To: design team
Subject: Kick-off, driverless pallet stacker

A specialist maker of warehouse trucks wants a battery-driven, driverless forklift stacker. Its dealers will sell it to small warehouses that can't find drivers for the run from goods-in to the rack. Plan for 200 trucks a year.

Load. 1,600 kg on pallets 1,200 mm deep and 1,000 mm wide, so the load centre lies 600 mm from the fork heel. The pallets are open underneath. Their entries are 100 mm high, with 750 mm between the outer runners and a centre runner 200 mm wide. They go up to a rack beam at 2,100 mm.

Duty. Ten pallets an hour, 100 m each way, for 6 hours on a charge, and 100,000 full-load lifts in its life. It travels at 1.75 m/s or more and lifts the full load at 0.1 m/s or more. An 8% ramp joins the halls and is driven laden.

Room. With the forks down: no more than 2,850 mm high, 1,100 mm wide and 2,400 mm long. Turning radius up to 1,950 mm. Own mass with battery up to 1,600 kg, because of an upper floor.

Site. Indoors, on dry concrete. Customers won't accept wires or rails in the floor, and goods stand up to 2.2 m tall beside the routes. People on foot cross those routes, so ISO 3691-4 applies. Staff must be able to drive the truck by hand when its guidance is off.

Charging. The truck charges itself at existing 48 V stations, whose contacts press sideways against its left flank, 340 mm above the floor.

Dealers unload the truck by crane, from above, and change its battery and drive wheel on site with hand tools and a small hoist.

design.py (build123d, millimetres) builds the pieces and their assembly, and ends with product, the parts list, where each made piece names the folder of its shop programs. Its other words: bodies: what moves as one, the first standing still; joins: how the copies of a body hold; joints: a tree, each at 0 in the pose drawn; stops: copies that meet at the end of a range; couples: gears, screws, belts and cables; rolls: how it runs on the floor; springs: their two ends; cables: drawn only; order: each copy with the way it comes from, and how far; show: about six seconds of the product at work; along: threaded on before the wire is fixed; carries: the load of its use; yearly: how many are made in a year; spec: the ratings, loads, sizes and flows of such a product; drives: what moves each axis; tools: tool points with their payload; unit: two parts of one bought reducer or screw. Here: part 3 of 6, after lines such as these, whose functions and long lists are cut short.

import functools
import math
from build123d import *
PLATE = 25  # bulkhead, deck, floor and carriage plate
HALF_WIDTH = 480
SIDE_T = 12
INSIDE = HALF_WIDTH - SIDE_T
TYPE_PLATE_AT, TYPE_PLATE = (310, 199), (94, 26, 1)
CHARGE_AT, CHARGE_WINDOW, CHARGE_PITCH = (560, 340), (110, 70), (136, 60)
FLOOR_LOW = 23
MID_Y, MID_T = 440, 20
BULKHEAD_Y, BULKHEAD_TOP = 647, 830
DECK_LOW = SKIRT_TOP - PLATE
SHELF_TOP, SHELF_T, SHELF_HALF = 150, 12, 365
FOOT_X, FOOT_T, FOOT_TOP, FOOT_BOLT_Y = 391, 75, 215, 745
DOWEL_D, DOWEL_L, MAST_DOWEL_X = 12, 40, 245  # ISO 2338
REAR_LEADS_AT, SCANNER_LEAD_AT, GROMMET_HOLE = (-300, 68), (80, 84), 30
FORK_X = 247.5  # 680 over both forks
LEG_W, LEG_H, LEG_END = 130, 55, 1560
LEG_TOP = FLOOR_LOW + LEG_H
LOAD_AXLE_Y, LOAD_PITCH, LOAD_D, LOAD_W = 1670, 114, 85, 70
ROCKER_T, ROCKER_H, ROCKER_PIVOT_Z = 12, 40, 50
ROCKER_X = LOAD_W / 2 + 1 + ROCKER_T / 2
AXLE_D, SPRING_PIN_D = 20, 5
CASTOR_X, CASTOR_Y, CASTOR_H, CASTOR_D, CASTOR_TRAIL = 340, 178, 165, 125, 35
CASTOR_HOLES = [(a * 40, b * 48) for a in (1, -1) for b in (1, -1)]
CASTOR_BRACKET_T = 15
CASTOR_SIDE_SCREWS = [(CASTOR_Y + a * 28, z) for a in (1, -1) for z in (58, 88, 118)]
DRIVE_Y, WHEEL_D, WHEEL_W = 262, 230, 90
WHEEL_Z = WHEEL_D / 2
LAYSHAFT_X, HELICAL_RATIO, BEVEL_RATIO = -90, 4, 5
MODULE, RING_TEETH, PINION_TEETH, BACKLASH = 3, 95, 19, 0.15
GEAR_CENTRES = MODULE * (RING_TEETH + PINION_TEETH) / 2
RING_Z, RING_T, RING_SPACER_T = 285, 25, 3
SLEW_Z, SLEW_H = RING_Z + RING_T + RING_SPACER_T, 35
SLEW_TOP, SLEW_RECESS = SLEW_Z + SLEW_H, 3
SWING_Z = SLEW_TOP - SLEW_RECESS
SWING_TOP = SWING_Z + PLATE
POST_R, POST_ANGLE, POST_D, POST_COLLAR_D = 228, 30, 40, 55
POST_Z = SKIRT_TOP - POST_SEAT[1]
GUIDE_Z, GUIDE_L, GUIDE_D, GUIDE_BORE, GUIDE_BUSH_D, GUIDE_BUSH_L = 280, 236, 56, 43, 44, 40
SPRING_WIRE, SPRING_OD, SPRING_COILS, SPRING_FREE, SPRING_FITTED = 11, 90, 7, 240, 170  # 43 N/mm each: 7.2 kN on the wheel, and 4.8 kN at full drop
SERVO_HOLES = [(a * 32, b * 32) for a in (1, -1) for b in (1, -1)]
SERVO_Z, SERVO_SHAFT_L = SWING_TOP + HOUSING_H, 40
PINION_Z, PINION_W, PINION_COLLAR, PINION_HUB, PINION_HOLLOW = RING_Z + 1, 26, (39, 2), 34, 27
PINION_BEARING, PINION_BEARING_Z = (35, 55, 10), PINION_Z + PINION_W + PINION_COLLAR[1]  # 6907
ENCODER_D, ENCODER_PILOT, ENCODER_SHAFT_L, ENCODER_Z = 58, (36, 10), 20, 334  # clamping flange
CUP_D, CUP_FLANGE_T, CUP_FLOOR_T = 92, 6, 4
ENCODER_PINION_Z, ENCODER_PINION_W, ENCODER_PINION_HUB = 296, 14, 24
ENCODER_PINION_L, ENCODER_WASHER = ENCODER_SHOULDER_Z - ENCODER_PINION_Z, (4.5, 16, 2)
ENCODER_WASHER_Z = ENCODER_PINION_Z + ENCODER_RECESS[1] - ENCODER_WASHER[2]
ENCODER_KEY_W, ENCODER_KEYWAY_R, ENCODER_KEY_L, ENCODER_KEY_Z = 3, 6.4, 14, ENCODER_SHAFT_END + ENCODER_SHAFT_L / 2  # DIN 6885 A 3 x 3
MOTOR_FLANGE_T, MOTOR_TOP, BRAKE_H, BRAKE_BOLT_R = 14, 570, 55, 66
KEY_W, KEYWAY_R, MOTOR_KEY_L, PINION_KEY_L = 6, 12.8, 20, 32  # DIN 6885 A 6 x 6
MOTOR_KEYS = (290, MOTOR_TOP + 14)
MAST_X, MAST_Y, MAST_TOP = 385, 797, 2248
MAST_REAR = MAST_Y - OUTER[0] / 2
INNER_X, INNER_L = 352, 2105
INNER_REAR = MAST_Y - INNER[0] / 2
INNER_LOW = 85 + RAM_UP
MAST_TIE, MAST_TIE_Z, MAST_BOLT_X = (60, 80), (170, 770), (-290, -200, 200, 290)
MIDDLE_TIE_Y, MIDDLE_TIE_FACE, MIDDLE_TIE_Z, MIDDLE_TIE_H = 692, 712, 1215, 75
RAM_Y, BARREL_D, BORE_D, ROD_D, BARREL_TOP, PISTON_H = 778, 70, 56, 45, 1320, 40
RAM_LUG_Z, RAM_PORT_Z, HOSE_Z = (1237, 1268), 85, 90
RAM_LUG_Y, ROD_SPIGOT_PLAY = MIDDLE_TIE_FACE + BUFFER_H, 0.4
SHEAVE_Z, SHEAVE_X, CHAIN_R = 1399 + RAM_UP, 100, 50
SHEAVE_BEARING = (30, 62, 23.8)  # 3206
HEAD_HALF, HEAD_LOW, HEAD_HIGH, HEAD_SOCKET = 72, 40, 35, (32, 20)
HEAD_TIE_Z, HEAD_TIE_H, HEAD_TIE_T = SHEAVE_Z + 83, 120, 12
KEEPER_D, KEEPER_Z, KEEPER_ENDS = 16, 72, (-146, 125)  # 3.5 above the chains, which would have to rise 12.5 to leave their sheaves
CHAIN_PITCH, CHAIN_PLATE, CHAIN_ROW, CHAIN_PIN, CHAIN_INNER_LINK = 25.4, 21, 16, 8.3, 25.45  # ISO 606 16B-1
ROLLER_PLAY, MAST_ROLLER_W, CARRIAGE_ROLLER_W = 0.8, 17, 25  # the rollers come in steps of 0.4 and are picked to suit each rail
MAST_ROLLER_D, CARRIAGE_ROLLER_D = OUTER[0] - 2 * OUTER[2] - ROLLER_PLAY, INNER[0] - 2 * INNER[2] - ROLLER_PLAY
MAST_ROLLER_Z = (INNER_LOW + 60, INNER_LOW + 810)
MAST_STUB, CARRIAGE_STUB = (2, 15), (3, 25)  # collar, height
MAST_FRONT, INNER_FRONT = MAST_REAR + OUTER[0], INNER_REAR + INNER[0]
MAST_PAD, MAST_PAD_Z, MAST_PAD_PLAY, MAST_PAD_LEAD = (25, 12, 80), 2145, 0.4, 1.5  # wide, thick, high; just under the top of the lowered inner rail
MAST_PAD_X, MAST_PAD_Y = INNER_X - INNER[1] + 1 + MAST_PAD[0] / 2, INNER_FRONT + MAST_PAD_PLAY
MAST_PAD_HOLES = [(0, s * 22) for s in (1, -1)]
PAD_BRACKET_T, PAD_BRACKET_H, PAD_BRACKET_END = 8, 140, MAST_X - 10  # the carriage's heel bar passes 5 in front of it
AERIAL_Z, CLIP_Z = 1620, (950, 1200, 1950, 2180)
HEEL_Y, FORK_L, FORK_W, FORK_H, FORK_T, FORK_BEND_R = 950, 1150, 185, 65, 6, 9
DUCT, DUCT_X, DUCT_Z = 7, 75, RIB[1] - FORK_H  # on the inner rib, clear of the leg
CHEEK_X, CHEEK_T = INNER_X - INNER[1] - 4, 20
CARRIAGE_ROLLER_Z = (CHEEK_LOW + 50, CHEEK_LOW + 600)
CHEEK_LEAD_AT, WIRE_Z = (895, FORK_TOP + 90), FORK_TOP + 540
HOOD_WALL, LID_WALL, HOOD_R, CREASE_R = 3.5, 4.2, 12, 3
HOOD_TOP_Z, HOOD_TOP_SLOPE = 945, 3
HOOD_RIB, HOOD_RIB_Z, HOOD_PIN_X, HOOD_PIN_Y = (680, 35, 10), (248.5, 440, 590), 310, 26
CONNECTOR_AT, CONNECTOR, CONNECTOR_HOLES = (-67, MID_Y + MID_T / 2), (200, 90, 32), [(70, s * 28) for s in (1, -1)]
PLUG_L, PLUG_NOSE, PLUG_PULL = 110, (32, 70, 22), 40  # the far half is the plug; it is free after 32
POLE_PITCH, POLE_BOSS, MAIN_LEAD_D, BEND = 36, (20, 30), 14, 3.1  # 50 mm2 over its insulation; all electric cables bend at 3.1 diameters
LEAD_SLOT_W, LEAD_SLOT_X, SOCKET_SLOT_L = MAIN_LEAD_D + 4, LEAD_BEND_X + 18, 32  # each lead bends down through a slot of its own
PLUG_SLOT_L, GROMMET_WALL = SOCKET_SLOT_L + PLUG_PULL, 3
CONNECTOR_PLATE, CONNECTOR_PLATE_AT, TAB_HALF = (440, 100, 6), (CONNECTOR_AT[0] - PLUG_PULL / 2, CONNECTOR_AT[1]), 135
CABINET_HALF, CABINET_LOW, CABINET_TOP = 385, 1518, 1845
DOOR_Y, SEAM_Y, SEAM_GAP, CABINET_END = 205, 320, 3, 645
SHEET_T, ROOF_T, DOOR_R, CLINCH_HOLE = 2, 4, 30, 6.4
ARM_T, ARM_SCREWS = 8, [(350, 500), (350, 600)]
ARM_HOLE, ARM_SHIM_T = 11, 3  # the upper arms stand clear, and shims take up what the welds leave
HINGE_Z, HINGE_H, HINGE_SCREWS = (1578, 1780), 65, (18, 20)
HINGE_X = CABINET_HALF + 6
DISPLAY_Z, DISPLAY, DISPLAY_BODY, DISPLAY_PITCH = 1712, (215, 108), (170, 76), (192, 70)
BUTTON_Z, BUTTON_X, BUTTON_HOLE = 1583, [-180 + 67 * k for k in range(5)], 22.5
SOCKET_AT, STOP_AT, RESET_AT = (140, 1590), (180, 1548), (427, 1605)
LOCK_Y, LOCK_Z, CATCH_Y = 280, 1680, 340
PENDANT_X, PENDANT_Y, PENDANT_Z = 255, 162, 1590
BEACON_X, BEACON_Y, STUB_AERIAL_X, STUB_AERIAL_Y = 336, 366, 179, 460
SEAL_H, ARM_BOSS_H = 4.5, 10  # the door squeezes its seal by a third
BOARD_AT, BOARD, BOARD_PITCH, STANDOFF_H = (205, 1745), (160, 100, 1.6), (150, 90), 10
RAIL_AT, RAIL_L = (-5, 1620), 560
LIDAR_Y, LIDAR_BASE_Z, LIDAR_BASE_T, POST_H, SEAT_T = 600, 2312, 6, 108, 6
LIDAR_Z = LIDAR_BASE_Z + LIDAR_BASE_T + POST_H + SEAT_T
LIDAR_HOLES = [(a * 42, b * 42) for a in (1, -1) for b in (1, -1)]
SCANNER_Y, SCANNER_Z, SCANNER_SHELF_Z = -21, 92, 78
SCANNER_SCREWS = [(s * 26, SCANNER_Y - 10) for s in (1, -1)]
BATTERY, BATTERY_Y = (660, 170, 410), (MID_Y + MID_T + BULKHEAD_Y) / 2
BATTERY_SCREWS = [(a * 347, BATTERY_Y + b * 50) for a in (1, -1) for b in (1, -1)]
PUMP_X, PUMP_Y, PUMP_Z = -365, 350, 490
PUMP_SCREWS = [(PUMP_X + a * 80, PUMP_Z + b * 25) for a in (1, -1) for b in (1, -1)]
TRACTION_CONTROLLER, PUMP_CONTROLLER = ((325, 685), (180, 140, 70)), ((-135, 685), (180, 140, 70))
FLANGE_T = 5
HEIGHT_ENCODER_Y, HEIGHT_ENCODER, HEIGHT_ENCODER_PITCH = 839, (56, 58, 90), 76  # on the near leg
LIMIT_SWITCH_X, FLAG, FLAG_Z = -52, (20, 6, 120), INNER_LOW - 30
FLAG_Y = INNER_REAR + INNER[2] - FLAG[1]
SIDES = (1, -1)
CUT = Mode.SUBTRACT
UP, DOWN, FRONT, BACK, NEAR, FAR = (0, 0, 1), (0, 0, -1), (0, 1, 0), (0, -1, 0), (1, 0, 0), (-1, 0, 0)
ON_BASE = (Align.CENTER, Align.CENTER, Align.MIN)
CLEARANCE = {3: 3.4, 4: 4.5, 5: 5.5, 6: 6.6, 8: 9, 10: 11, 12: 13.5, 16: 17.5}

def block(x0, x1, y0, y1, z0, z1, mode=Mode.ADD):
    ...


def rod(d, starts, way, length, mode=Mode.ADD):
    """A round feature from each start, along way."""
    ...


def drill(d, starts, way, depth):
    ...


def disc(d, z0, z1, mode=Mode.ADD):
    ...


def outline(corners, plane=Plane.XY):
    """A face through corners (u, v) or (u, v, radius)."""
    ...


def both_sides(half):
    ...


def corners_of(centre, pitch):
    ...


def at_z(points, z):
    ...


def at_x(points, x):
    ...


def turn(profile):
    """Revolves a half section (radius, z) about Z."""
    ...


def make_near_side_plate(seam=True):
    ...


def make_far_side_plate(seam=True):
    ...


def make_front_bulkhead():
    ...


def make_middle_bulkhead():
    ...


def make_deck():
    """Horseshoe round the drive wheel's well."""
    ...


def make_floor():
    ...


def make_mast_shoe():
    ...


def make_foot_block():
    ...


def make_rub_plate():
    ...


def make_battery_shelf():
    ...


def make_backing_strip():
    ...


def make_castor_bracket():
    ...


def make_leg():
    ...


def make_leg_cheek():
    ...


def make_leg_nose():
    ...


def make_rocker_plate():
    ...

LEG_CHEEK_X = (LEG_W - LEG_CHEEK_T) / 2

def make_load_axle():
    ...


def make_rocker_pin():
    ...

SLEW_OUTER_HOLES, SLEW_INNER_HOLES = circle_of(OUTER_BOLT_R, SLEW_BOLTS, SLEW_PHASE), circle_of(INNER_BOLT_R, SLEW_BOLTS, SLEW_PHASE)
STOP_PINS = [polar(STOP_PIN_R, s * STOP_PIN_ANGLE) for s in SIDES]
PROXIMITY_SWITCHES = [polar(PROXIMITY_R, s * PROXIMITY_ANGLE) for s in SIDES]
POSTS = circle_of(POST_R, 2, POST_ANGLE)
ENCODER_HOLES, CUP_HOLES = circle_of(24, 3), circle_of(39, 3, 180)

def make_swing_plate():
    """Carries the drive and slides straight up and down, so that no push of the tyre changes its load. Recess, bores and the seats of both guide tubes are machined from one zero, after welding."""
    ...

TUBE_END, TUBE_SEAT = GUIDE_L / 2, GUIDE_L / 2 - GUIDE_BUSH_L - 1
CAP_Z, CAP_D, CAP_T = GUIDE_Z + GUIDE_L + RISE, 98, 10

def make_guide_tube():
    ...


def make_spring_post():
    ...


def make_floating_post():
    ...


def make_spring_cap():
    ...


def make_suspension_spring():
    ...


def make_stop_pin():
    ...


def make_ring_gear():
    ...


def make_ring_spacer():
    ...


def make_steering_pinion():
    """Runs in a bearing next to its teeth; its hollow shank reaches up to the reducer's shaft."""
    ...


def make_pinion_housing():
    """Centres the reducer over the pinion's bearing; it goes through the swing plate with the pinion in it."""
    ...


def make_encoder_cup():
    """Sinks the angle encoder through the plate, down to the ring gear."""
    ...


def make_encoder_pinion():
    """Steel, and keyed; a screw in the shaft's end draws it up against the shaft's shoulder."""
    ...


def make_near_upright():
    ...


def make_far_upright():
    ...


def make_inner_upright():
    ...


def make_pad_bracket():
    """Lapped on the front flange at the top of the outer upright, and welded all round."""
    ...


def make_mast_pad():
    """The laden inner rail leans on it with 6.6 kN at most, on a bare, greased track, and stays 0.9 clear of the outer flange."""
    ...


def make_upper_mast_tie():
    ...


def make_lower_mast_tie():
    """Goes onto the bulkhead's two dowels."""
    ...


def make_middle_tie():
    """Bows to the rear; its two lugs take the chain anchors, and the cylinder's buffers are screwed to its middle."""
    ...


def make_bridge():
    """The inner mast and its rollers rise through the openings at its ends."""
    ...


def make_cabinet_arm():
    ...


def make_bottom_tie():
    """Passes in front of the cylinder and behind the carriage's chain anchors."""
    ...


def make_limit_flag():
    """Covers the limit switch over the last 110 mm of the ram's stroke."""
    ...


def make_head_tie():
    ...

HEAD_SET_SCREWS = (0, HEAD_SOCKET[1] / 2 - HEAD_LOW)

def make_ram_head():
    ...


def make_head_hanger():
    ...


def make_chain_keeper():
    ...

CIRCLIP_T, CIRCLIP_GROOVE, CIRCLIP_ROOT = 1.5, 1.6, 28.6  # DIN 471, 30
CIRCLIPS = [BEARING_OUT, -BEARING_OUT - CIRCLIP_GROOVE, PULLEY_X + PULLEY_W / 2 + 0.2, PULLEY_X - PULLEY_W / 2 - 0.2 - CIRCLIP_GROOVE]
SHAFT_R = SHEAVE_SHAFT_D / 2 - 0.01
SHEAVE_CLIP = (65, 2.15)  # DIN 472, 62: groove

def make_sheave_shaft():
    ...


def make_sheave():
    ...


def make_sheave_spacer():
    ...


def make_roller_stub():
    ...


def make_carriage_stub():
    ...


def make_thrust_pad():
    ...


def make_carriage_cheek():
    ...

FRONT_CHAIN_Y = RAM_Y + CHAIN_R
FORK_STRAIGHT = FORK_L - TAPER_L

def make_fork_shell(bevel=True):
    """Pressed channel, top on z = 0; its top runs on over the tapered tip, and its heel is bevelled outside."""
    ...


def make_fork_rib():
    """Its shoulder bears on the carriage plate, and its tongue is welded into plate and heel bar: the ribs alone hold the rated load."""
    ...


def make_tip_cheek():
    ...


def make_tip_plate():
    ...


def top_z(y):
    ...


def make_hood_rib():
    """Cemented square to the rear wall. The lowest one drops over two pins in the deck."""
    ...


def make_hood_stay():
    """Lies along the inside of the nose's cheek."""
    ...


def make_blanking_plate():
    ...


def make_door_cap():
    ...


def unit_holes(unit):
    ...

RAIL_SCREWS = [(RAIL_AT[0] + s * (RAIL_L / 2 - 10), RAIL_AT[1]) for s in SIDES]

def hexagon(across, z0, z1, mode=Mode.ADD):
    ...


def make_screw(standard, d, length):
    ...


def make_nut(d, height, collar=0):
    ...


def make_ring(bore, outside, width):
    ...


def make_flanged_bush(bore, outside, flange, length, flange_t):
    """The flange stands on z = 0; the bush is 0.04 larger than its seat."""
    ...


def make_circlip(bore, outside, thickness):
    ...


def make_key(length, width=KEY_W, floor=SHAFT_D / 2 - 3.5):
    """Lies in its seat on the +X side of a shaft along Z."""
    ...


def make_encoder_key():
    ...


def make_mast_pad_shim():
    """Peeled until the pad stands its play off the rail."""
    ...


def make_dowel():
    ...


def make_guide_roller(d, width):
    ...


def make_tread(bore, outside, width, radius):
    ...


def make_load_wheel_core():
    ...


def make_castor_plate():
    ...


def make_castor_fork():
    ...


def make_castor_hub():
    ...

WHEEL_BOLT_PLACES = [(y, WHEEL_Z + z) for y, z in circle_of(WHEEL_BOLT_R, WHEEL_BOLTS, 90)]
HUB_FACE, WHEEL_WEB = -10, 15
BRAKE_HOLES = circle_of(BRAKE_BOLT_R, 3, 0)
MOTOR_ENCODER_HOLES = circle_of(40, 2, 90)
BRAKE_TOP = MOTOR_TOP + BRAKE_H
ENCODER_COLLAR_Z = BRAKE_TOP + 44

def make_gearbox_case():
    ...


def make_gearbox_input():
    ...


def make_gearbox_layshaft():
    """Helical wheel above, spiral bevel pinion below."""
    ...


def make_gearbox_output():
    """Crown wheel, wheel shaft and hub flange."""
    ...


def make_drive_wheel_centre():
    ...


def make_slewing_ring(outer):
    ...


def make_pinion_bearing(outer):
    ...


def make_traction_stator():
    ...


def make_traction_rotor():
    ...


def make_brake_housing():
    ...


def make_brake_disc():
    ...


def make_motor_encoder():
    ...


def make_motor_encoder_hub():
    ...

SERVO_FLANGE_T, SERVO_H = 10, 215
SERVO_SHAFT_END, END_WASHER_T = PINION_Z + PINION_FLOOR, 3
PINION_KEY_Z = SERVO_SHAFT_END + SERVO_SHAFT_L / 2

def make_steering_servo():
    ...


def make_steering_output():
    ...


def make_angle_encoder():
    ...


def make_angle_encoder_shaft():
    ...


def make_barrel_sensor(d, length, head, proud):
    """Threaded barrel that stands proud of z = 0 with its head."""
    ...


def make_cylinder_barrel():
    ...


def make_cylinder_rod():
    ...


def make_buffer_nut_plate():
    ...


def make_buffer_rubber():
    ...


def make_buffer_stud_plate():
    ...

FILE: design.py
def make_power_unit():
    """Upright on its flange, which lies on y = 0: tank, valve block, pump motor."""
    y = PUMP_Y - MID_Y
    with BuildPart() as unit:
        block(-94, 94, -10, 0, -42, 42)
        block(-62, 62, y - 62, -10, -42, 42)
        extrude(outline(both_sides([(85, y - 90, 12), (85, -4, 12)]), Plane.XY.offset(-42)), 190, dir=DOWN)  # 5 l tank; the cylinder takes 3 l
        rod(24, [(68, y - 74, -42)], UP, 8)  # filler and breather
        rod(130, [(0, y, 42)], UP, 190)
        rod(100, [(0, y, 232)], UP, 30)
        rod(26, [(0, y, 262)], UP, 16)  # motor terminals
        rod(36, [(0, y - 62, 0)], BACK, 55)  # proportional lowering valve
        rod(22, [(-38, y - 62, 15)], BACK, 28)  # relief valve
        rod(14, [(38, y - 62, -15)], BACK, 20)  # manual lowering
        drill(CLEARANCE[10], [(x - PUMP_X, 0, z - PUMP_Z) for x, z in PUMP_SCREWS], BACK, 10)
    return unit.part


def make_chain_end():
    """A lift chain's connecting link and its last inner link; the pin passes through the anchor's eye at the origin."""
    half = CHAIN_INNER_LINK / 2
    with BuildPart() as links:
        for link, inside, thickness in ((0, half, 3), (1, half - 4.2, 4.1)):
            with BuildSketch() as plate:
                with Locations((0, link * CHAIN_PITCH), (0, (link + 1) * CHAIN_PITCH)):
                    Circle(CHAIN_PLATE / 2 - 0.05 * link)
                with Locations((0, (link + 0.5) * CHAIN_PITCH)):
                    Rectangle(13, CHAIN_PITCH)
            for x in (inside, -inside - thickness):
                extrude(Plane.YZ.offset(x) * plate.sketch, thickness, dir=NEAR)
        rod(15.9, [(-half + 1, 0, k * CHAIN_PITCH) for k in (1, 2)], NEAR, 2 * half - 2)
        rod(CHAIN_PIN, [(-18, 0, k * CHAIN_PITCH) for k in (0, 1)], NEAR, 36)
    return links.part


# ================================================================ bought: electrics, each standing on z = 0
def make_flanged_unit(unit, studs=0, plugs=0):
    """A housing on a screwed flange, with power studs or M12 sockets on its face and plugs on its upper side."""
    (x, z), (wide, high, deep) = unit
    with BuildPart() as housing:
        with BuildSketch():
            RectangleRounded(wide, high, 4)
        extrude(amount=FLANGE_T)
        with BuildSketch():
            RectangleRounded(wide - 32, high - 4, 5)
        extrude(amount=deep - 12 * bool(studs))
        if studs:
            rod(12, [(stud_x(unit, k, studs) - x, 0, deep - 12) for k in range(studs)], UP, 12)
        if plugs:
            rod(14, [((k - (plugs - 1) / 2) * 26, high / 2 - 2, deep / 2) for k in range(plugs)], FRONT, 10)
        drill(CLEARANCE[5], [(u - x, v - z, 0) for u, v in unit_holes(unit)], UP, FLANGE_T)
    return housing.part


def stud_x(unit, k, studs):
    return unit[0][0] + (k - (studs - 1) / 2) * (unit[1][0] - 40) / studs


POWER_OUTLET_X, POWER_OUTLET_PITCH, CHARGE_OUTLET_X, BATTERY_CAN_X = -225, 56, -280, -170


def make_battery():
    wide, deep, high = BATTERY
    with BuildPart() as battery:
        Box(wide, deep, high, align=ON_BASE)
        fillet(battery.edges().filter_by(Axis.Z), 6)
        block(-SHELF_HALF + 3, SHELF_HALF - 3, -deep / 2 + 10, deep / 2 - 10, 0, 6)
        for s in SIDES:
            block(s * (wide / 2 - 8), s * (wide / 2 - 2), -25, 25, high, high + 40)  # lifting eyes
        drill(24, [(-wide / 2, 0, high + 20)], NEAR, wide)
        rod(28, [(POWER_OUTLET_X, s * POWER_OUTLET_PITCH / 2, high) for s in SIDES], UP, 20)
        rod(34, [(CHARGE_OUTLET_X, 0, high)], UP, 20)
        rod(14, [(BATTERY_CAN_X, 0, high)], UP, 20)
        drill(CLEARANCE[10], [(x, y - BATTERY_Y, 0) for x, y in BATTERY_SCREWS], UP, 6)
    return battery.part


PLUG_FACE = PLUG_L - CONNECTOR[0] / 2


def connector_half(side):
    """The housing from the mating face to the end on that side, with a boss for each lead."""
    long, wide, high = CONNECTOR
    with BuildPart() as half:
        block(PLUG_FACE, side * long / 2, -wide / 2, wide / 2, 0, high)
        chamfer(half.edges().filter_by(Axis.X).group_by(Axis.Z)[-1], 5)
        rod(POLE_BOSS[0], [(side * long / 2, s * POLE_PITCH / 2, high / 2) for s in SIDES], (side, 0, 0), POLE_BOSS[1])
    return half.part


def make_battery_connector():
    """The truck's half, screwed to its plate."""
    with BuildPart() as socket:
        add(connector_half(1))
        with Locations((PLUG_FACE + PLUG_NOSE[0] / 2, 0, CONNECTOR[2] / 2)):
            Box(*PLUG_NOSE, mode=CUT)
        drill(6, at_z(CONNECTOR_HOLES, 0), UP, 18)
    return socket.part


def make_battery_plug():
    """The battery's half; its sprung contacts hold it in."""
    (deep, wide, high), bow = PLUG_NOSE, PLUG_L / 2 - 5
    with BuildPart() as plug:
        add(connector_half(-1))
        with Locations((PLUG_FACE + deep / 2, 0, CONNECTOR[2] / 2)):
            Box(deep, wide - 0.1, high - 0.1)
        chamfer(plug.edges().group_by(Axis.X)[-1], 1)
        handle = Plane((PLUG_FACE - PLUG_L / 2, 0, CONNECTOR[2]), x_dir=NEAR, z_dir=BACK)
        extrude(outline([(-bow, 0), (4 - bow, 24, 10), (bow - 4, 24, 10), (bow, 0), (bow - 9, 0), (bow - 12, 18, 5), (12 - bow, 18, 5), (9 - bow, 0)], handle), 14, both=True)
    return plug.part


def make_charging_contacts():
    with BuildPart() as contacts:
        with BuildSketch():
            RectangleRounded(CHARGE_PITCH[0] + 20, CHARGE_PITCH[1] + 30, 6)
        extrude(amount=3)
        with BuildSketch():
            RectangleRounded(CHARGE_WINDOW[0] - 2, CHARGE_WINDOW[1] - 2, 6)
        extrude(amount=-36)
        for s in SIDES:
            block(-48, 48, s * 5, s * 30, 3, 5)
        drill(CLEARANCE[6], at_z(corners_of((0, 0), CHARGE_PITCH), 0), UP, 3)
    return contacts.part


def make_rail():
    with BuildPart() as rail:
        extrude(outline(both_sides([(13.5, 0), (13.5, 6.5), (17.5, 6.5), (17.5, 7.5), (12.5, 7.5), (12.5, 1)]), Plane.YZ), RAIL_L / 2, both=True)  # EN 60715, 35 x 7.5
        drill(CLEARANCE[5], [(x - RAIL_AT[0], 0, 0) for x, _ in RAIL_SCREWS], UP, 1)
    return rail.part


def make_rail_unit(wide, high, deep):
    with BuildPart() as unit:
        block(-wide / 2, wide / 2, -high / 2, high / 2, 4.5, deep)
        chamfer(unit.edges().filter_by(Axis.X).group_by(Axis.Z)[-1], 10)
        block(-wide, wide, -17.5, 17.5, 6.5, 7.5, CUT)
        block(-wide, wide, -17, 17, 0, 7.5, CUT)
        for x in range(12, int(wide) - 6, 22):
            block(x - wide / 2 - 7, x - wide / 2 + 7, -6, 6, deep - 6, deep, CUT)  # sockets
    return unit.part


SCREEN = (124, 54)


def make_display():
    with BuildPart() as display:
        with BuildSketch():
            RectangleRounded(*DISPLAY, 20)
        extrude(amount=16)
        chamfer(display.edges().group_by(Axis.Z)[-1], 4)
        block(-DISPLAY_BODY[0] / 2, DISPLAY_BODY[0] / 2, -DISPLAY_BODY[1] / 2, DISPLAY_BODY[1] / 2, -32, 0)
        with BuildSketch(Plane.XY.offset(16)):
            RectangleRounded(DISPLAY[0] - 26, DISPLAY[1] - 32, 10)
        extrude(amount=-3, mode=CUT)
        drill(4, at_z(corners_of((0, 0), DISPLAY_PITCH), 0), UP, 11)
    return display.part


def make_display_keypad():
    with BuildPart() as keypad:
        with BuildSketch(Plane.XY.offset(13)):
            RectangleRounded(DISPLAY[0] - 26, DISPLAY[1] - 32, 10)
            Rectangle(*SCREEN, mode=CUT)
        extrude(amount=2)
        with BuildSketch(Plane.XY.offset(15)):
            with GridLocations(156, 18, 2, 3):
                RectangleRounded(18, 12, 3)
        extrude(amount=2)
    return keypad.part


def make_display_screen():
    with BuildPart() as screen:
        block(-SCREEN[0] / 2, SCREEN[0] / 2, -SCREEN[1] / 2, SCREEN[1] / 2, 13, 14.5)
    return screen.part


def make_button(bezel, cap, proud):
    """Operator with an M22 x 1 barrel."""
    with BuildPart() as button:
        turn([(0, -18), (11, -18), (11, 0), (bezel / 2, 0), (bezel / 2, 8), (bezel / 2 - 2, 10), (11, 10), (11, proud - 12), (cap / 2, proud - 12), (cap / 2, proud, 4), (0, proud)])
    return button.part


def make_key_switch():
    with BuildPart() as switch:
        add(make_button(30, 24, 23))
        extrude(outline([(-4, 23), (4, 23), (4, 30), (12, 34, 3), (12, 54, 6), (-12, 54, 6), (-12, 34, 3), (-4, 30)], Plane.YZ), 1.5, both=True)
    return switch.part


def make_pendant_socket():
    """Socket with the cord's plug in it."""
    with BuildPart() as socket:
        turn([(0, -18), (11, -18), (11, 0), (15, 0), (15, 5), (12, 5), (12, 9), (14, 9), (14, 24), (11, 26), (11, 48), (8, 58), (0, 58)])
    return socket.part


def make_contact_block():
    with BuildPart() as contacts:
        disc(30, -8, 0)
        block(-15, 15, -18, 18, -46, -8)
        disc(22, -20, 0, CUT)
    return contacts.part


def make_legend_plate(wide, high):
    with BuildPart() as plate:
        with BuildSketch():
            with Locations((0, high / 2 - 18)):
                RectangleRounded(wide, high, 4)
            Circle(BUTTON_HOLE / 2, mode=CUT)
        extrude(amount=1)
    return plate.part


def make_type_plate():
    with BuildPart() as plate:
        with BuildSketch():
            RectangleRounded(*TYPE_PLATE[:2], 3)
        extrude(amount=TYPE_PLATE[2])
    return plate.part


def make_pendant():
    """Its head stands on z = 0 and its keypad faces -y."""
    with BuildPart() as pendant:
        extrude(outline([(-34, 0), (37, 0), (37, 105, 20), (22, 134, 6), (-44, 130, 6)], Plane.YZ), 54, both=True)
        with BuildSketch():
            RectangleRounded(62, 56, 15)
        extrude(amount=-122)
        with BuildSketch(Plane.XZ.offset(-26)):
            with Locations((0, 138)):
                RectangleRounded(78, 62, 16)
                RectangleRounded(52, 36, 8, mode=CUT)  # hanging loop
        extrude(amount=12)
        for z in range(-100, -10, 22):
            block(-22, 22, -30, -26, z, z + 5, CUT)  # finger grooves
    return pendant.part


KEYPAD_PLANE = Plane((0, -39, 65), x_dir=NEAR, z_dir=(0, -130, -10))


def make_pendant_keypad():
    with BuildPart() as keypad:
        with BuildSketch(KEYPAD_PLANE):
            RectangleRounded(96, 112, 6)
        extrude(amount=3)
        with BuildSketch(KEYPAD_PLANE.offset(3)):
            with GridLocations(42, 33, 2, 3):
                Circle(11)
        extrude(amount=5)
    return keypad.part


def make_pendant_enable_key():
    with BuildPart() as key:
        with BuildSketch(Plane.YZ.offset(54)):
            with Locations((18, 25)):
                RectangleRounded(24, 42, 7)
        extrude(amount=8)
    return key.part


def make_pendant_boot():
    with BuildPart() as boot:
        turn([(0, -122), (27, -122), (27, -204, 6), (0, -204)])
    return boot.part


def make_beacon_base():
    with BuildPart() as base:
        turn([(0, -16), (8, -16), (8, 0), (28, 0), (28, 8), (35, 12), (35, 62), (31, 62), (31, 66), (32, 66), (32, 70), (0, 70)])
    return base.part


def make_beacon_lens():
    with BuildPart() as lens:
        turn([(31, 62), (35, 62), (33, 135, 7), (0, 135), (0, 132), (30, 132, 4), (32, 70), (32, 66), (31, 66)])
    return lens.part

def make_stub_aerial():
    with BuildPart() as aerial:
        turn([(0, -14), (5, -14), (5, 0), (24, 0), (24, 44, 6), (13, 46), (11, 62), (5, 64), (5, 84, 2), (0, 84)])
    return aerial.part


def make_radio_puck():
    with BuildPart() as puck:
        turn([(0, -10), (4, -10), (4, 0), (38, 0), (38, 20, 6), (0, 20)])
    return puck.part


def make_radio_whip():
    with BuildPart() as whip:
        block(-7, 7, -7, 7, 20, 34)
        rod(9, [(0, 0, 27)], FRONT, 85)
    return whip.part


def make_lidar_foot():
    with BuildPart() as foot:
        with BuildSketch():
            RectangleRounded(104, 104, 12)
        extrude(amount=28)
        rod(15, [(0, 52, 14)], FRONT, 16)  # M12 plug
        drill(5, at_z(LIDAR_HOLES, 0), UP, 12)
    return foot.part


def make_lidar_housing():
    with BuildPart() as housing:
        with BuildSketch(Plane.XY.offset(28)):
            RectangleRounded(104, 104, 18)
        extrude(amount=32)
        chamfer(housing.edges().group_by(Axis.Z)[-1], 8)
    return housing.part


def make_lidar_window():
    with BuildPart() as window:
        turn([(0, 60), (36, 60), (34, 116), (0, 116)])
    return window.part


def make_lidar_cap():
    with BuildPart() as cap:
        turn([(0, 116), (45, 116), (45, 120), (30, 128, 20), (0, 128)])
    return cap.part


def make_scanner_base():
    with BuildPart() as base:
        with BuildSketch():
            RectangleRounded(78, 74, 6)
        extrude(amount=44)
        block(-12, 12, -38, -34, 12, 34, CUT)  # status window
        drill(5, [(x, y - SCANNER_Y, 0) for x, y in SCANNER_SCREWS], UP, 10)
    return base.part


def make_scanner_hood():
    with BuildPart() as hood:
        turn([(0, 44), (31, 44), (35, 104), (37, 104), (37, 116, 3), (0, 116)])
    return hood.part


def make_scanner_visor():
    with BuildPart() as visor:
        block(-42, 42, -40, 30, 116, 118)
        for x in (-42, 40):
            extrude(outline([(-25, 116), (30, 116), (30, 92)], Plane.YZ.offset(x)), 2, dir=NEAR)
    return visor.part


def make_screwed_box(wide, high, deep, pitch, screw):
    """A sensor or junction box with two ears."""
    with BuildPart() as box:
        with BuildSketch():
            RectangleRounded(wide, high, 4)
        extrude(amount=deep)
        with BuildSketch():
            SlotCenterToCenter(pitch, 2.6 * screw)
        extrude(amount=4)
        drill(CLEARANCE[screw], [(s * pitch / 2, 0, 0) for s in SIDES], UP, deep)
    return box.part


def make_limit_switch():
    """Its head reaches through the middle tie. The inner mast's flag stands 4 mm before it up to full lift, and the pump is slowed."""
    with BuildPart() as switch:
        add(make_screwed_box(42, 32, 22, 28, 4))
        disc(12, MIDDLE_TIE_Y + 4 - FLAG_Y, 0)
    return switch.part


def make_gland(thread, bore):
    with BuildPart() as gland:
        disc(thread, -9, 0)
        hexagon(thread + 5, 0, 5)
        disc(thread + 3, 5, 18)
        disc(bore, -9, 18, CUT)
    return gland.part


def make_clinch_nut():
    with BuildPart() as nut:
        turn([(2.5, -0.9), (CLINCH_HOLE / 2, -0.9), (CLINCH_HOLE / 2, 0), (4.35, 0), (4.35, 2), (2.5, 2)])
    return nut.part


def make_grommet(panel):
    """The panel's outer face lies on z = 0."""
    r = GROMMET_HOLE / 2
    with BuildPart() as grommet:
        turn([(r - 3, 3), (r + 4, 3, 2), (r + 4, 0.1), (r, 0.1), (r, -panel - 0.1), (r + 2, -panel - 0.1), (r - 1, -panel - 4), (r - 3, -panel - 4)])
    return grommet.part


def make_slot_grommet(length):
    """Lines a slot of the connector plate, whose upper face lies on z = 0."""
    panel = CONNECTOR_PLATE[2]
    with BuildPart() as grommet:
        for rim, z0, z1, mode in ((GROMMET_WALL + 4, 0.1, 3, Mode.ADD), (GROMMET_WALL, -panel - 0.1, 0.1, Mode.ADD), (GROMMET_WALL + 2, -panel - 3, -panel - 0.1, Mode.ADD), (0, -panel - 3, 3, CUT)):
            with BuildSketch(Plane.XY.offset(z0)):
                SlotOverall(length + 2 * rim, LEAD_SLOT_W + 2 * rim)
            extrude(amount=z1 - z0, mode=mode)
    return grommet.part


def make_sleeve(hole, depth):
    """Rubber liner; its flange stands on z = 0."""
    with BuildPart() as sleeve:
        disc(hole + 6, 0, 3)
        disc(hole + 0.6, -depth, 0)
        disc(hole - 4, -depth, 3, CUT)
    return sleeve.part


def make_duct():
    with BuildPart() as duct:
        block(-DUCT / 2, DUCT / 2, 0, FORK_STRAIGHT - 10, 0, DUCT)
        drill(DUCT - 2, [(0, 0, DUCT / 2)], FRONT, FORK_STRAIGHT)
    return duct.part


def make_door_seal():
    """Stuck inside the cabinet's rim, with a lip that covers its edge."""
    with BuildPart() as seal:
        for x, z, y0, y1, mode in ((0.5, 0.5, -SEAL_H, 0, Mode.ADD), (SHEET_T, ROOF_T, 0, 8, Mode.ADD), (5, 7, -SEAL_H, 8, CUT)):
            block(x - CABINET_HALF, CABINET_HALF - x, y0, y1, CABINET_LOW + z, CABINET_TOP - z, mode)
    return seal.part


def make_gland_nut(thread):
    with BuildPart() as nut:
        hexagon(thread + 8, 0, 5)
        disc(thread, 0, 5, CUT)
    return nut.part


def make_cable_clip(d):
    """Screwed at the origin; the cable runs along Y."""
    with BuildPart() as clip:
        block(-7, d / 2 + 10, -7, 7, 0, 1.5)
        rod(d + 4, [(d / 2 + 10, -7, d / 2 + 2)], FRONT, 14)
        drill(d + 0.5, [(d / 2 + 10, -7, d / 2 + 2)], FRONT, 14)
        disc(CLEARANCE[6], 0, 1.5, CUT)
    return clip.part


def make_standoff():
    with BuildPart() as standoff:
        disc(3, -6, 0)
        hexagon(5.5, 0, STANDOFF_H)
        disc(3, 2, STANDOFF_H, CUT)
    return standoff.part


def make_hinge_leaf(side):
    """Built about the pin, along Z; side 1 is the fixed leaf, with the pin and the outer knuckles."""
    seat, middle = CABINET_HALF - HINGE_X, HINGE_H / 6
    with BuildPart() as leaf:
        block(seat, seat + 3, side * 5.5, side * 29, -HINGE_H / 2, HINGE_H / 2)
        for z0, z1 in ((-HINGE_H / 2, -middle - 0.1), (middle + 0.1, HINGE_H / 2)) if side > 0 else ((-middle, middle),):
            disc(10, z0, z1)
            block(seat, seat + 3, side * 1, side * 6, z0, z1)
        if side > 0:
            disc(5, -HINGE_H / 2, HINGE_H / 2)
        else:
            disc(5.1, -HINGE_H / 2, HINGE_H / 2, CUT)
        drill(CLEARANCE[5], [(seat, side * HINGE_SCREWS[0], s * HINGE_SCREWS[1]) for s in SIDES], NEAR, 3)
    return leaf.part


def make_lock_housing():
    """Its flange lies inside the door on z = 0; +Z is out."""
    with BuildPart() as housing:
        turn([(7.05, -12), (15, -12), (15, 0), (11, 0), (11, 9), (8.05, 9), (8.05, 4), (7.05, 4)])
    return housing.part


def make_lock_hook():
    reach = CATCH_Y - LOCK_Y
    with BuildPart() as hook:
        turn([(0, -15.1), (7, -15.1), (7, 4.05), (8, 4.05), (8, 9), (0, 9)])
        block(-4, 4, -1, 1, 3, 9, CUT)  # key slot
        extrude(outline([(-11, -11, 8), (reach - 14, -11), (reach - 5, -2), (reach - 5, 2.5), (reach + 2.8, 2.5), (reach + 2.8, -10), (reach + 11, -10, 3), (reach + 11, 11, 6), (-11, 11, 8)], Plane.XY.offset(-15.1)), 3, dir=UP)
    return hook.part


# ================================================================ places
def facing(point, out, x_dir=None):
    """A place whose +Z points along out."""
    return Plane(point, x_dir=x_dir, z_dir=out).location


def on_wall(x, y, z):
    """Upright on a face that looks to the rear."""
    return facing((x, y, z), BACK, NEAR)


def fitted(piece, points, out, x_dir=None):
    return [facing(point, out, x_dir) * piece for point in points]


def about_drive(points, z):
    return [(x, DRIVE_Y + y, z) for x, y in points]


# The screws of wheels, castors, drive, steering, mast and all set screws have a locking patch, DIN 267-28.
SCREWS = {
    "Castor screw": ("ISO4762", 10, 25), "Castor bracket screw": ("ISO7380", 10, 25), "Panel screw": ("ISO7380", 10, 25),
    "Slewing ring screw": ("ISO4762", 10, 50), "Drive bolt": ("ISO4762", 10, 90), "Wheel screw": ("ISO4762", 12, 30), "Brake screw": ("ISO4762", 8, 70),
    "Motor encoder screw": ("ISO4762", 5, 12), "Servo screw": ("ISO4762", 6, 55), "Angle encoder screw": ("ISO4762", 4, 10), "Encoder cup screw": ("ISO4762", 5, 16),
    "Pinion end screw": ("ISO4762", 6, 12), "Encoder end screw": ("ISO4762", 4, 10), "Hub set screw": ("ISO4026", 4, 5), "Head set screw": ("ISO4026", 8, 16),
    "Mast pad screw": ("ISO10642", 6, 20), "Mast bolt": ("ISO4017", 16, 80), "Foot bolt": ("ISO4017", 12, 25), "Cylinder screw": ("ISO4762", 6, 25), "Backrest screw": ("ISO7380", 10, 10), "Pad screw": ("ISO10642", 6, 20), "Carriage stop screw": ("ISO4762", 10, 10),
    "Power unit screw": ("ISO4762", 10, 25), "Heat plate screw": ("ISO4762", 8, 25), "Controller screw": ("ISO4762", 5, 12), "Battery screw": ("ISO4762", 10, 16),
    "Contact screw": ("ISO7380", 6, 12), "Stay screw": ("ISO4762", 6, 16), "Hood screw": ("ISO7380", 6, 12), "Lid screw": ("ISO7380", 6, 16), "Lid peg screw": ("ISO7380", 6, 30),
    "Connector screw": ("ISO7380", 6, 20), "Connector plate screw": ("ISO10642", 6, 20),
    "Cabinet screw": ("ISO7380", 8, 25), "Hinge screw": ("ISO7380", 5, 10), "Catch screw": ("ISO7380", 5, 25), "Display screw": ("ISO4762", 4, 10), "Holder screw": ("ISO7380", 5, 8),
    "Mounting plate screw": ("ISO4762", 6, 12), "Computer screw": ("ISO4762", 5, 12), "Rail screw": ("ISO7380", 5, 8), "Board screw": ("ISO4762", 3, 6),
    "Levelling stud": ("ROD", 8, 80), "Post screw": ("ISO4762", 6, 16), "Seat screw": ("ISO10642", 6, 16), "Lidar screw": ("ISO4762", 5, 12),
    "Scanner screw": ("ISO4762", 5, 10), "Scanner levelling screw": ("ISO4762", 5, 25), "Scanner bracket screw": ("ISO7380", 6, 12), "Camera screw": ("ISO4762", 5, 16), "Junction box screw": ("ISO4762", 5, 16),
    "Height encoder screw": ("ISO4762", 5, 12), "Limit switch screw": ("ISO4762", 4, 35), "Clip screw": ("ISO7380", 6, 12), "Wire screw": ("ISO7380", 5, 8), "Harness box screw": ("ISO4762", 5, 16),
}


def screws(name, points, out):
    return fitted(make_screw(*SCREWS[name]), points, out)


def mesh_angle(direction):
    """How far a pinion that stands in this direction from the ring gear is turned to mesh with it."""
    return direction + 180 + 180 / PINION_TEETH + direction * RING_TEETH / PINION_TEETH


AT_DRIVE = Pos(0, DRIVE_Y, 0)
AT_WHEEL = facing((0, DRIVE_Y, WHEEL_Z), NEAR, FRONT)
AT_PINION = Pos(GEAR_CENTRES, DRIVE_Y, 0) * Rot(0, 0, mesh_angle(0))
AT_ENCODER = Pos(-GEAR_CENTRES, DRIVE_Y, 0)
AT_ENCODER_PINION = AT_ENCODER * Rot(0, 0, mesh_angle(180))
LEGS = [s * FORK_X for s in SIDES]
LOAD_WHEELS = [(x, LOAD_AXLE_Y + s * LOAD_PITCH / 2, LOAD_D / 2) for x in LEGS for s in SIDES]
LOAD_WHEEL_ENDS = [facing((x + s * LOAD_W / 2, y, z), (s, 0, 0)) for x, y, z in LOAD_WHEELS for s in SIDES]
CASTORS = [(s * CASTOR_X, CASTOR_Y, 0) for s in SIDES]
CASTOR_WHEELS = [(x, y + CASTOR_TRAIL, CASTOR_D / 2) for x, y, _ in CASTORS]
SPRINGS = [(x, DRIVE_Y + y) for x, y in POSTS]
ROLLERS = [((s * x, MAST_Y, z), (s, 0, 0)) for x, heights in ((INNER_X, MAST_ROLLER_Z), (CHEEK_X, CARRIAGE_ROLLER_Z)) for s in SIDES for z in heights]
AT_ROLLERS = [facing(*roller) for roller in ROLLERS]
AT_PADS = [place * Pos(0, 0, height) for place, (_, height) in zip(AT_ROLLERS, 4 * [MAST_STUB] + 4 * [CARRIAGE_STUB])]
MAST_PADS = [(s * MAST_PAD_X, MAST_PAD_Y, MAST_PAD_Z) for s in SIDES]
AT_BUFFERS = [facing((0, MIDDLE_TIE_FACE, z), FRONT) for z in RAM_LUG_Z]
ARM_FACES = ((CABINET_LOW - ARM_T, DOWN), (CABINET_TOP + ARM_SHIM_T + ARM_T, UP))
WIRE_EYE = (CHEEK_X - CHEEK_T, HEIGHT_ENCODER_Y, WIRE_Z)
AT_SHEAVES = [facing((s * SHEAVE_X, RAM_Y, SHEAVE_Z), (s, 0, 0)) for s in SIDES]
AT_SHEAVE_SHAFT = facing((0, RAM_Y, SHEAVE_Z), NEAR)
REAR_ANCHORS, FRONT_ANCHORS = ([(s * SHEAVE_X, y) for s in SIDES] for y in (RAM_Y - CHAIN_R, FRONT_CHAIN_Y))
FORK_TIP_Y, TIP_SENSOR_L = HEEL_Y + FORK_L, 38
AT_HOOD_TOP = lambda x, y: Pos(x, y, top_z(y)) * Rot(HOOD_TOP_SLOPE, 0, 0)
AT_PENDANT = Pos(PENDANT_X, PENDANT_Y, PENDANT_Z)
AT_DISPLAY = on_wall(0, DOOR_Y, DISPLAY_Z)
AT_LOCK = facing((SHEET_T - CABINET_HALF, LOCK_Y, LOCK_Z), FAR, FRONT)
AT_LIDAR = Pos(0, LIDAR_Y, LIDAR_Z)
AT_AERIAL = facing((MAST_X, MAST_Y, AERIAL_Z), NEAR, FRONT)
BEACONS = [(s * BEACON_X, BEACON_Y, CABINET_TOP) for s in SIDES]
DOOR_FITTINGS = [(x, BUTTON_Z) for x in BUTTON_X] + [SOCKET_AT, STOP_AT]
RAIL_UNITS = {"Safety controller": (-184, (156, 96, 100)), "Network switch": (-44, (112, 96, 85)), "Radio": (52, (68, 96, 85)), "Loom splitter": (115, (46, 80, 60)), "Terminal row": (200, (112, 60, 48))}
TRUNK_D, LOOM_D, LEAD_D = 26, 8, 6
LIDAR_BASE_TOP, LID_FLANGE_TOP = LIDAR_BASE_Z + LIDAR_BASE_T, BULKHEAD_TOP + LID_WALL + 0.05

if __name__ == "__main__":
    thin_nut, lock_nut, stud_nut = make_nut(16, 8), make_nut(16, 14.8, 4.8), make_nut(8, 6.8)
    mast_shoe, foot_block, rub_plate, backing_strip = make_mast_shoe(), make_foot_block(), make_rub_plate(), make_backing_strip()
    leg, leg_cheek, leg_nose, rocker_plate, castor_bracket = make_leg(), make_leg_cheek(), make_leg_nose(), make_rocker_plate(), make_castor_bracket()
    dowel, inner_upright, cabinet_arm, hanger, cheek = make_dowel(), make_inner_upright(), make_cabinet_arm(), make_head_hanger(), make_carriage_cheek()
    mast_stub, carriage_stub, pad, pad_bracket = make_roller_stub(), make_carriage_stub(), make_thrust_pad(), make_pad_bracket()
    mast_roller, carriage_roller = make_guide_roller(MAST_ROLLER_D, MAST_ROLLER_W), make_guide_roller(CARRIAGE_ROLLER_D, CARRIAGE_ROLLER_W)
    sheave, chain_end, fork_shell, fork_rib, tip_cheek, tip_plate = make_sheave(), make_chain_end(), make_fork_shell(), make_fork_rib(), make_tip_cheek(), make_tip_plate()
    washer, stay, blanking_plate, door_cap, contact_block = make_ring(6.4, 12, 1.6), make_hood_stay(), make_blanking_plate(), make_door_cap(), make_contact_block()
    button, fixed_leaf, moving_leaf, shaft_clip, bore_clip = make_button(30, 26, 23), make_hinge_leaf(1), make_hinge_leaf(-1), make_circlip(CIRCLIP_ROOT, 37, CIRCLIP_T), make_circlip(55, SHEAVE_CLIP[0], 2)
    small_gland, lead_clip, loom_clip, trunk_clip = make_gland(16, LOOM_D + 1), make_cable_clip(LEAD_D), make_cable_clip(LOOM_D), make_cable_clip(TRUNK_D)
    rocker_bush, guide_bush, hood_rib = make_flanged_bush(AXLE_D, 23, 30, 11.5, 1.5), make_ring(POST_D, GUIDE_BUSH_D + 0.04, GUIDE_BUSH_L), make_hood_rib()
    controller, clinch_nut = make_flanged_unit(TRACTION_CONTROLLER, 5, 3), make_clinch_nut()
    assembly = Compound(children=[
        Pos(0, 0, FLOOR_LOW) * make_floor(),  # Floor-1
        *[Pos(0, 0, FLOOR_LOW + PLATE / 2) * Rot(0, a, 0) * mast_shoe for a in (0, 180)],  # Mast shoe
        *[Pos(x, MID_Y, FLOOR_LOW + LEG_H / 2) * leg for x in LEGS],  # Leg
        *[Pos(x + s * LEG_CHEEK_X, 0, 0) * leg_cheek for x in LEGS for s in SIDES],  # Leg cheek
        *[Pos(x, 0, LEG_TOP) * leg_nose for x in LEGS],  # Leg nose
        Pos(0, BULKHEAD_Y, 0) * make_front_bulkhead(),  # Front bulkhead-1
        Pos(0, MID_Y, 0) * make_middle_bulkhead(),  # Middle bulkhead-1
        Pos(0, 0, SHELF_TOP - SHELF_T) * make_battery_shelf(),  # Battery shelf-1
        Pos(0, 0, DECK_LOW) * make_deck(),  # Deck-1
        Pos(0, 0, 0) * make_near_side_plate(),  # Near side plate-1
        Pos(0, 0, 0) * make_far_side_plate(),  # Far side plate-1
        *[Pos(s * (FOOT_X + FOOT_T / 2), 0, 0) * foot_block for s in SIDES],  # Foot block
        *[Pos(s * (FOOT_X + FOOT_T + SIDE_T / 2), 0, 0) * rub_plate for s in SIDES],  # Rub plate
        *[Pos(0, 1.5 * SIDE_T, 0) * Rot(0, 0, a) * backing_strip for a in (0, 180)],  # Backing strip
        *screws("Foot bolt", [(s * (FOOT_X + FOOT_T / 2), FOOT_BOLT_Y, FOOT_TOP) for s in SIDES], UP),  # Foot bolt
        *fitted(dowel, [(s * MAST_DOWEL_X, BULKHEAD_Y, MAST_TIE_Z[0]) for s in SIDES], FRONT),  # Mast dowel
        *fitted(dowel, [(s * HOOD_PIN_X, HOOD_PIN_Y, DECK_LOW) for s in SIDES], UP),  # Hood pin
        Pos(*SPRINGS[0], POST_Z) * make_spring_post(),  # Spring post-1
        Pos(*SPRINGS[1], POST_Z) * make_floating_post(),  # Floating post-1
        *fitted(make_ring(21, 37, 3), at_z(SPRINGS, DECK_LOW), DOWN),  # Post washer
        *fitted(make_nut(20, 18, 6), at_z(SPRINGS, DECK_LOW - 3), DOWN),  # Post nut

        *[Pos(x + s * ROCKER_X, LOAD_AXLE_Y, LOAD_D / 2) * rocker_plate for x in LEGS for s in SIDES],  # Rocker plate
        *[facing((x + s * (ROCKER_X + ROCKER_T / 2), LOAD_AXLE_Y, ROCKER_PIVOT_Z), (s, 0, 0)) * rocker_bush for x in LEGS for s in SIDES],  # Rocker bush
        *fitted(make_rocker_pin(), [(x, LOAD_AXLE_Y, ROCKER_PIVOT_Z) for x in LEGS], NEAR, UP),  # Rocker pin
        *fitted(make_ring(3, SPRING_PIN_D, 45), [(x + LEG_CHEEK_X, LOAD_AXLE_Y, LEG_TOP) for x in LEGS], DOWN),  # Rocker spring pin
        *fitted(make_load_axle(), LOAD_WHEELS, NEAR, UP),  # Load axle
        *fitted(make_ring(3, SPRING_PIN_D, ROCKER_H), [(x + ROCKER_X, y, z + ROCKER_H / 2) for x, y, z in LOAD_WHEELS], DOWN),  # Axle spring pin
        *fitted(make_load_wheel_core(), LOAD_WHEELS, NEAR),  # Load wheel core
        *fitted(make_tread(62, LOAD_D, LOAD_W, 3), LOAD_WHEELS, NEAR),  # Load wheel tread
        *[place * Pos(0, 0, -14) * make_ring(28.7, 47, 14) for place in LOAD_WHEEL_ENDS],  # Wheel bearing outer ring
        *[place * Pos(0, 0, -14) * make_ring(AXLE_D, 28.6, 14) for place in LOAD_WHEEL_ENDS],  # Wheel bearing inner ring
        *[place * make_ring(AXLE_D + 0.1, 28, 1) for place in LOAD_WHEEL_ENDS],  # Wheel shim

        *[Pos(s * INSIDE, CASTOR_Y, CASTOR_H + CASTOR_BRACKET_T) * Rot(0, 0, 90 - s * 90) * castor_bracket for s in SIDES],  # Castor bracket
        *fitted(make_castor_plate(), CASTORS, UP, NEAR),  # Castor plate
        *fitted(make_castor_fork(), CASTORS, UP, NEAR),  # Castor fork
        *fitted(make_castor_hub(), CASTOR_WHEELS, NEAR),  # Castor hub
        *fitted(make_tread(105, CASTOR_D, 50, 3), CASTOR_WHEELS, NEAR),  # Castor tread
        *screws("Castor screw", [(x + u, y + v, CASTOR_H + CASTOR_BRACKET_T) for x, y, _ in CASTORS for u, v in CASTOR_HOLES], UP),  # Castor screw
        *[screw for s in SIDES for screw in screws("Castor bracket screw", at_x(CASTOR_SIDE_SCREWS, s * HALF_WIDTH), (s, 0, 0))],  # Castor bracket screw

        Pos(0, DRIVE_Y, SWING_Z) * make_swing_plate(),  # Swing plate-1
        *fitted(make_guide_tube(), at_z(SPRINGS, GUIDE_Z + TUBE_END), UP),  # Guide tube
        *fitted(guide_bush, at_z(SPRINGS, GUIDE_Z + 1) + at_z(SPRINGS, GUIDE_Z + TUBE_END + TUBE_SEAT), UP),  # Guide bush
        *fitted(make_stop_pin(), about_drive(STOP_PINS, SWING_TOP - 4), DOWN),  # Stop pin
        *fitted(make_suspension_spring(), at_z(SPRINGS, SWING_TOP), UP),  # Suspension spring
        *fitted(make_spring_cap(), at_z(SPRINGS, CAP_Z), UP),  # Spring cap
        *fitted(lock_nut, at_z(SPRINGS, SWING_TOP + SPRING_FITTED + CAP_T), UP),  # Spring nut
        Pos(0, DRIVE_Y, SLEW_Z) * make_slewing_ring(True),  # Slewing outer ring-1
        Pos(0, DRIVE_Y, SLEW_Z) * make_slewing_ring(False),  # Slewing inner ring-1
        *screws("Slewing ring screw", about_drive(SLEW_OUTER_HOLES, SWING_TOP), UP),  # Slewing ring screw
        Pos(0, DRIVE_Y, RING_Z) * make_ring_gear(),  # Ring gear-1
        Pos(0, DRIVE_Y, RING_Z + RING_T) * make_ring_spacer(),  # Ring spacer-1
        AT_DRIVE * make_gearbox_case(),  # Gearbox case-1
        AT_DRIVE * make_gearbox_input(),  # Gearbox input-1
        Pos(LAYSHAFT_X, DRIVE_Y, 0) * make_gearbox_layshaft(),  # Gearbox layshaft-1
        AT_DRIVE * make_gearbox_output(),  # Gearbox output-1
        AT_WHEEL * make_drive_wheel_centre(),  # Drive wheel centre-1
        AT_WHEEL * make_tread(170, WHEEL_D, WHEEL_W, 8),  # Drive wheel tread-1
        *screws("Wheel screw", [(HUB_FACE + WHEEL_WEB, DRIVE_Y + y, z) for y, z in WHEEL_BOLT_PLACES], NEAR),  # Wheel screw
        AT_DRIVE * make_traction_stator(),  # Traction stator-1
        AT_DRIVE * make_traction_rotor(),  # Traction rotor-1
        *fitted(make_key(MOTOR_KEY_L), [(0, DRIVE_Y, z) for z in MOTOR_KEYS], UP, NEAR),  # Motor key
        *screws("Drive bolt", about_drive(SLEW_INNER_HOLES, SLEW_TOP + MOTOR_FLANGE_T), UP),  # Drive bolt
        AT_DRIVE * make_brake_housing(),  # Brake housing-1
        AT_DRIVE * make_brake_disc(),  # Brake disc-1
        *screws("Brake screw", about_drive(BRAKE_HOLES, BRAKE_TOP), UP),  # Brake screw
        AT_DRIVE * make_motor_encoder(),  # Motor encoder-1
        AT_DRIVE * make_motor_encoder_hub(),  # Motor encoder hub-1
        *screws("Hub set screw", [(10, DRIVE_Y, ENCODER_COLLAR_Z)], NEAR),  # Hub set screw
        *screws("Motor encoder screw", about_drive(MOTOR_ENCODER_HOLES, BRAKE_TOP + 4), UP),  # Motor encoder screw
        Pos(GEAR_CENTRES, DRIVE_Y, SWING_TOP) * make_pinion_housing(),  # Pinion housing-1
        Pos(GEAR_CENTRES, DRIVE_Y, SERVO_Z) * make_steering_servo(),  # Steering servo-1
        AT_PINION * make_steering_output(),  # Steering output-1
        AT_PINION * Pos(0, 0, PINION_KEY_Z) * make_key(PINION_KEY_L),  # Pinion key-1
        AT_PINION * Pos(0, 0, PINION_Z) * make_steering_pinion(),  # Steering pinion-1
        AT_PINION * Pos(0, 0, PINION_BEARING_Z) * make_pinion_bearing(False),  # Pinion bearing inner ring-1
        AT_PINION * Pos(0, 0, PINION_BEARING_Z) * make_pinion_bearing(True),  # Pinion bearing outer ring-1
        AT_PINION * Pos(0, 0, SERVO_SHAFT_END - END_WASHER_T) * make_ring(CLEARANCE[6], PINION_HOLLOW - 2, END_WASHER_T),  # Pinion washer-1
        AT_PINION * screws("Pinion end screw", [(0, 0, SERVO_SHAFT_END - END_WASHER_T)], DOWN)[0],  # Pinion end screw-1
        *screws("Servo screw", about_drive([(GEAR_CENTRES + x, y) for x, y in SERVO_HOLES], SERVO_Z + SERVO_FLANGE_T), UP),  # Servo screw
        AT_ENCODER * Pos(0, 0, SWING_TOP) * make_encoder_cup(),  # Encoder cup-1
        AT_ENCODER * Pos(0, 0, ENCODER_Z) * make_angle_encoder(),  # Angle encoder-1
        AT_ENCODER_PINION * make_angle_encoder_shaft(),  # Angle encoder shaft-1
        AT_ENCODER_PINION * Pos(0, 0, ENCODER_PINION_Z) * make_encoder_pinion(),  # Encoder pinion-1
        AT_ENCODER_PINION * Pos(0, 0, ENCODER_KEY_Z) * make_encoder_key(),  # Encoder key-1
        AT_ENCODER_PINION * Pos(0, 0, ENCODER_WASHER_Z) * make_ring(*ENCODER_WASHER),  # Encoder washer-1
        AT_ENCODER_PINION * screws("Encoder end screw", [(0, 0, ENCODER_WASHER_Z)], DOWN)[0],  # Encoder end screw-1
        *screws("Angle encoder screw", about_drive([(x - GEAR_CENTRES, y) for x, y in ENCODER_HOLES], ENCODER_Z - CUP_FLOOR_T), DOWN),  # Angle encoder screw
        *screws("Encoder cup screw", about_drive([(x - GEAR_CENTRES, y) for x, y in CUP_HOLES], SWING_TOP + CUP_FLANGE_T), UP),  # Encoder cup screw
        *fitted(make_barrel_sensor(12, SWING_TOP - RING_Z, 17, 20), about_drive(PROXIMITY_SWITCHES, SWING_TOP), UP),  # Proximity switch

        Pos(MAST_X, MAST_Y, 0) * Rot(0, 0, 90) * make_near_upright(),  # Near upright-1
        Pos(-MAST_X, MAST_Y, 0) * Rot(0, 0, -90) * make_far_upright(),  # Far upright-1
        Pos(0, MAST_REAR - MAST_TIE[0] / 2, MAST_TIE_Z[0]) * make_lower_mast_tie(),  # Lower mast tie-1
        Pos(0, MAST_REAR - MAST_TIE[0] / 2, MAST_TIE_Z[1]) * make_upper_mast_tie(),  # Upper mast tie-1
        Pos(0, 0, 0) * make_middle_tie(),  # Middle tie-1
        Pos(0, 0, MAST_TOP) * make_bridge(),  # Bridge-1
        *[Pos(0, 0, z) * Rot(0, a, 0) * cabinet_arm for z in (CABINET_LOW - ARM_T / 2, CABINET_TOP + ARM_SHIM_T + ARM_T / 2) for a in (0, 180)],  # Cabinet arm
        *[Pos(0, MAST_FRONT, MAST_PAD_Z) * Rot(0, a, 0) * pad_bracket for a in (0, 180)],  # Pad bracket
        *fitted(make_mast_pad(), MAST_PADS, UP, NEAR),  # Mast pad

        *fitted(make_mast_pad_shim(), MAST_PADS, UP, NEAR),  # Mast pad shim
        *screws("Mast pad screw", [(x + u, MAST_FRONT + PAD_BRACKET_T - 0.03, z + v) for x, _, z in MAST_PADS for u, v in MAST_PAD_HOLES], FRONT),  # Mast pad screw
        *screws("Mast bolt", [(x, MAST_REAR, z) for x in MAST_BOLT_X for z in MAST_TIE_Z], FRONT),  # Mast bolt
        Pos(0, RAM_Y, 0) * make_cylinder_barrel(),  # Cylinder barrel-1
        Pos(0, RAM_Y, 0) * make_cylinder_rod(),  # Cylinder rod-1
        *[place * make_buffer_nut_plate() for place in AT_BUFFERS],  # Buffer nut plate
        *[place * make_buffer_rubber() for place in AT_BUFFERS],  # Buffer rubber
        *[place * make_buffer_stud_plate() for place in AT_BUFFERS],  # Buffer stud plate
        *screws("Cylinder screw", [(0, MIDDLE_TIE_Y, z) for z in RAM_LUG_Z], BACK),  # Cylinder screw
        *[Pos(s * INNER_X, MAST_Y, 0) * Rot(0, 0, s * 90) * inner_upright for s in SIDES],  # Inner upright
        Pos(0, 0, INNER_LOW) * make_bottom_tie(),  # Bottom tie-1
        Pos(LIMIT_SWITCH_X, FLAG_Y + FLAG[1] / 2, FLAG_Z) * make_limit_flag(),  # Limit flag-1
        Pos(0, 0, HEAD_TIE_Z) * make_head_tie(),  # Head tie-1
        Pos(0, RAM_Y, SHEAVE_Z) * make_ram_head(),  # Ram head-1
        *[Pos(s * 45, INNER_REAR, SHEAVE_Z + HEAD_HIGH) * hanger for s in SIDES],  # Head hanger
        facing((0, RAM_Y, SHEAVE_Z + KEEPER_Z), NEAR) * make_chain_keeper(),  # Chain keeper-1
        AT_SHEAVE_SHAFT * make_sheave_shaft(),  # Sheave shaft-1
        *screws("Head set screw", [(0, RAM_Y + r + 16, SHEAVE_Z + z) for r, z in zip((SHAFT_R, (HEAD_SOCKET[0] - ROD_SPIGOT_PLAY) / 2), HEAD_SET_SCREWS)], FRONT),  # Head set screw
        *[place * Pos(0, 0, HEAD_HALF - SHEAVE_X) * make_sheave_spacer() for place in AT_SHEAVES],  # Sheave spacer
        *[place * sheave for place in AT_SHEAVES],  # Sheave
        *[place * Pos(0, 0, -SHEAVE_BEARING[2] / 2) * make_ring(42.1, *SHEAVE_BEARING[1:]) for place in AT_SHEAVES],  # Sheave bearing outer ring
        *[place * Pos(0, 0, -SHEAVE_BEARING[2] / 2) * make_ring(SHEAVE_BEARING[0], 42, SHEAVE_BEARING[2]) for place in AT_SHEAVES],  # Sheave bearing inner ring
        *[place * Pos(0, 0, SHEAVE_BEARING[2] / 2 + 0.05) * bore_clip for place in AT_SHEAVES],  # Bore circlip
        *[AT_SHEAVE_SHAFT * Pos(0, 0, z + 0.05) * shaft_clip for z in CIRCLIPS],  # Shaft circlip
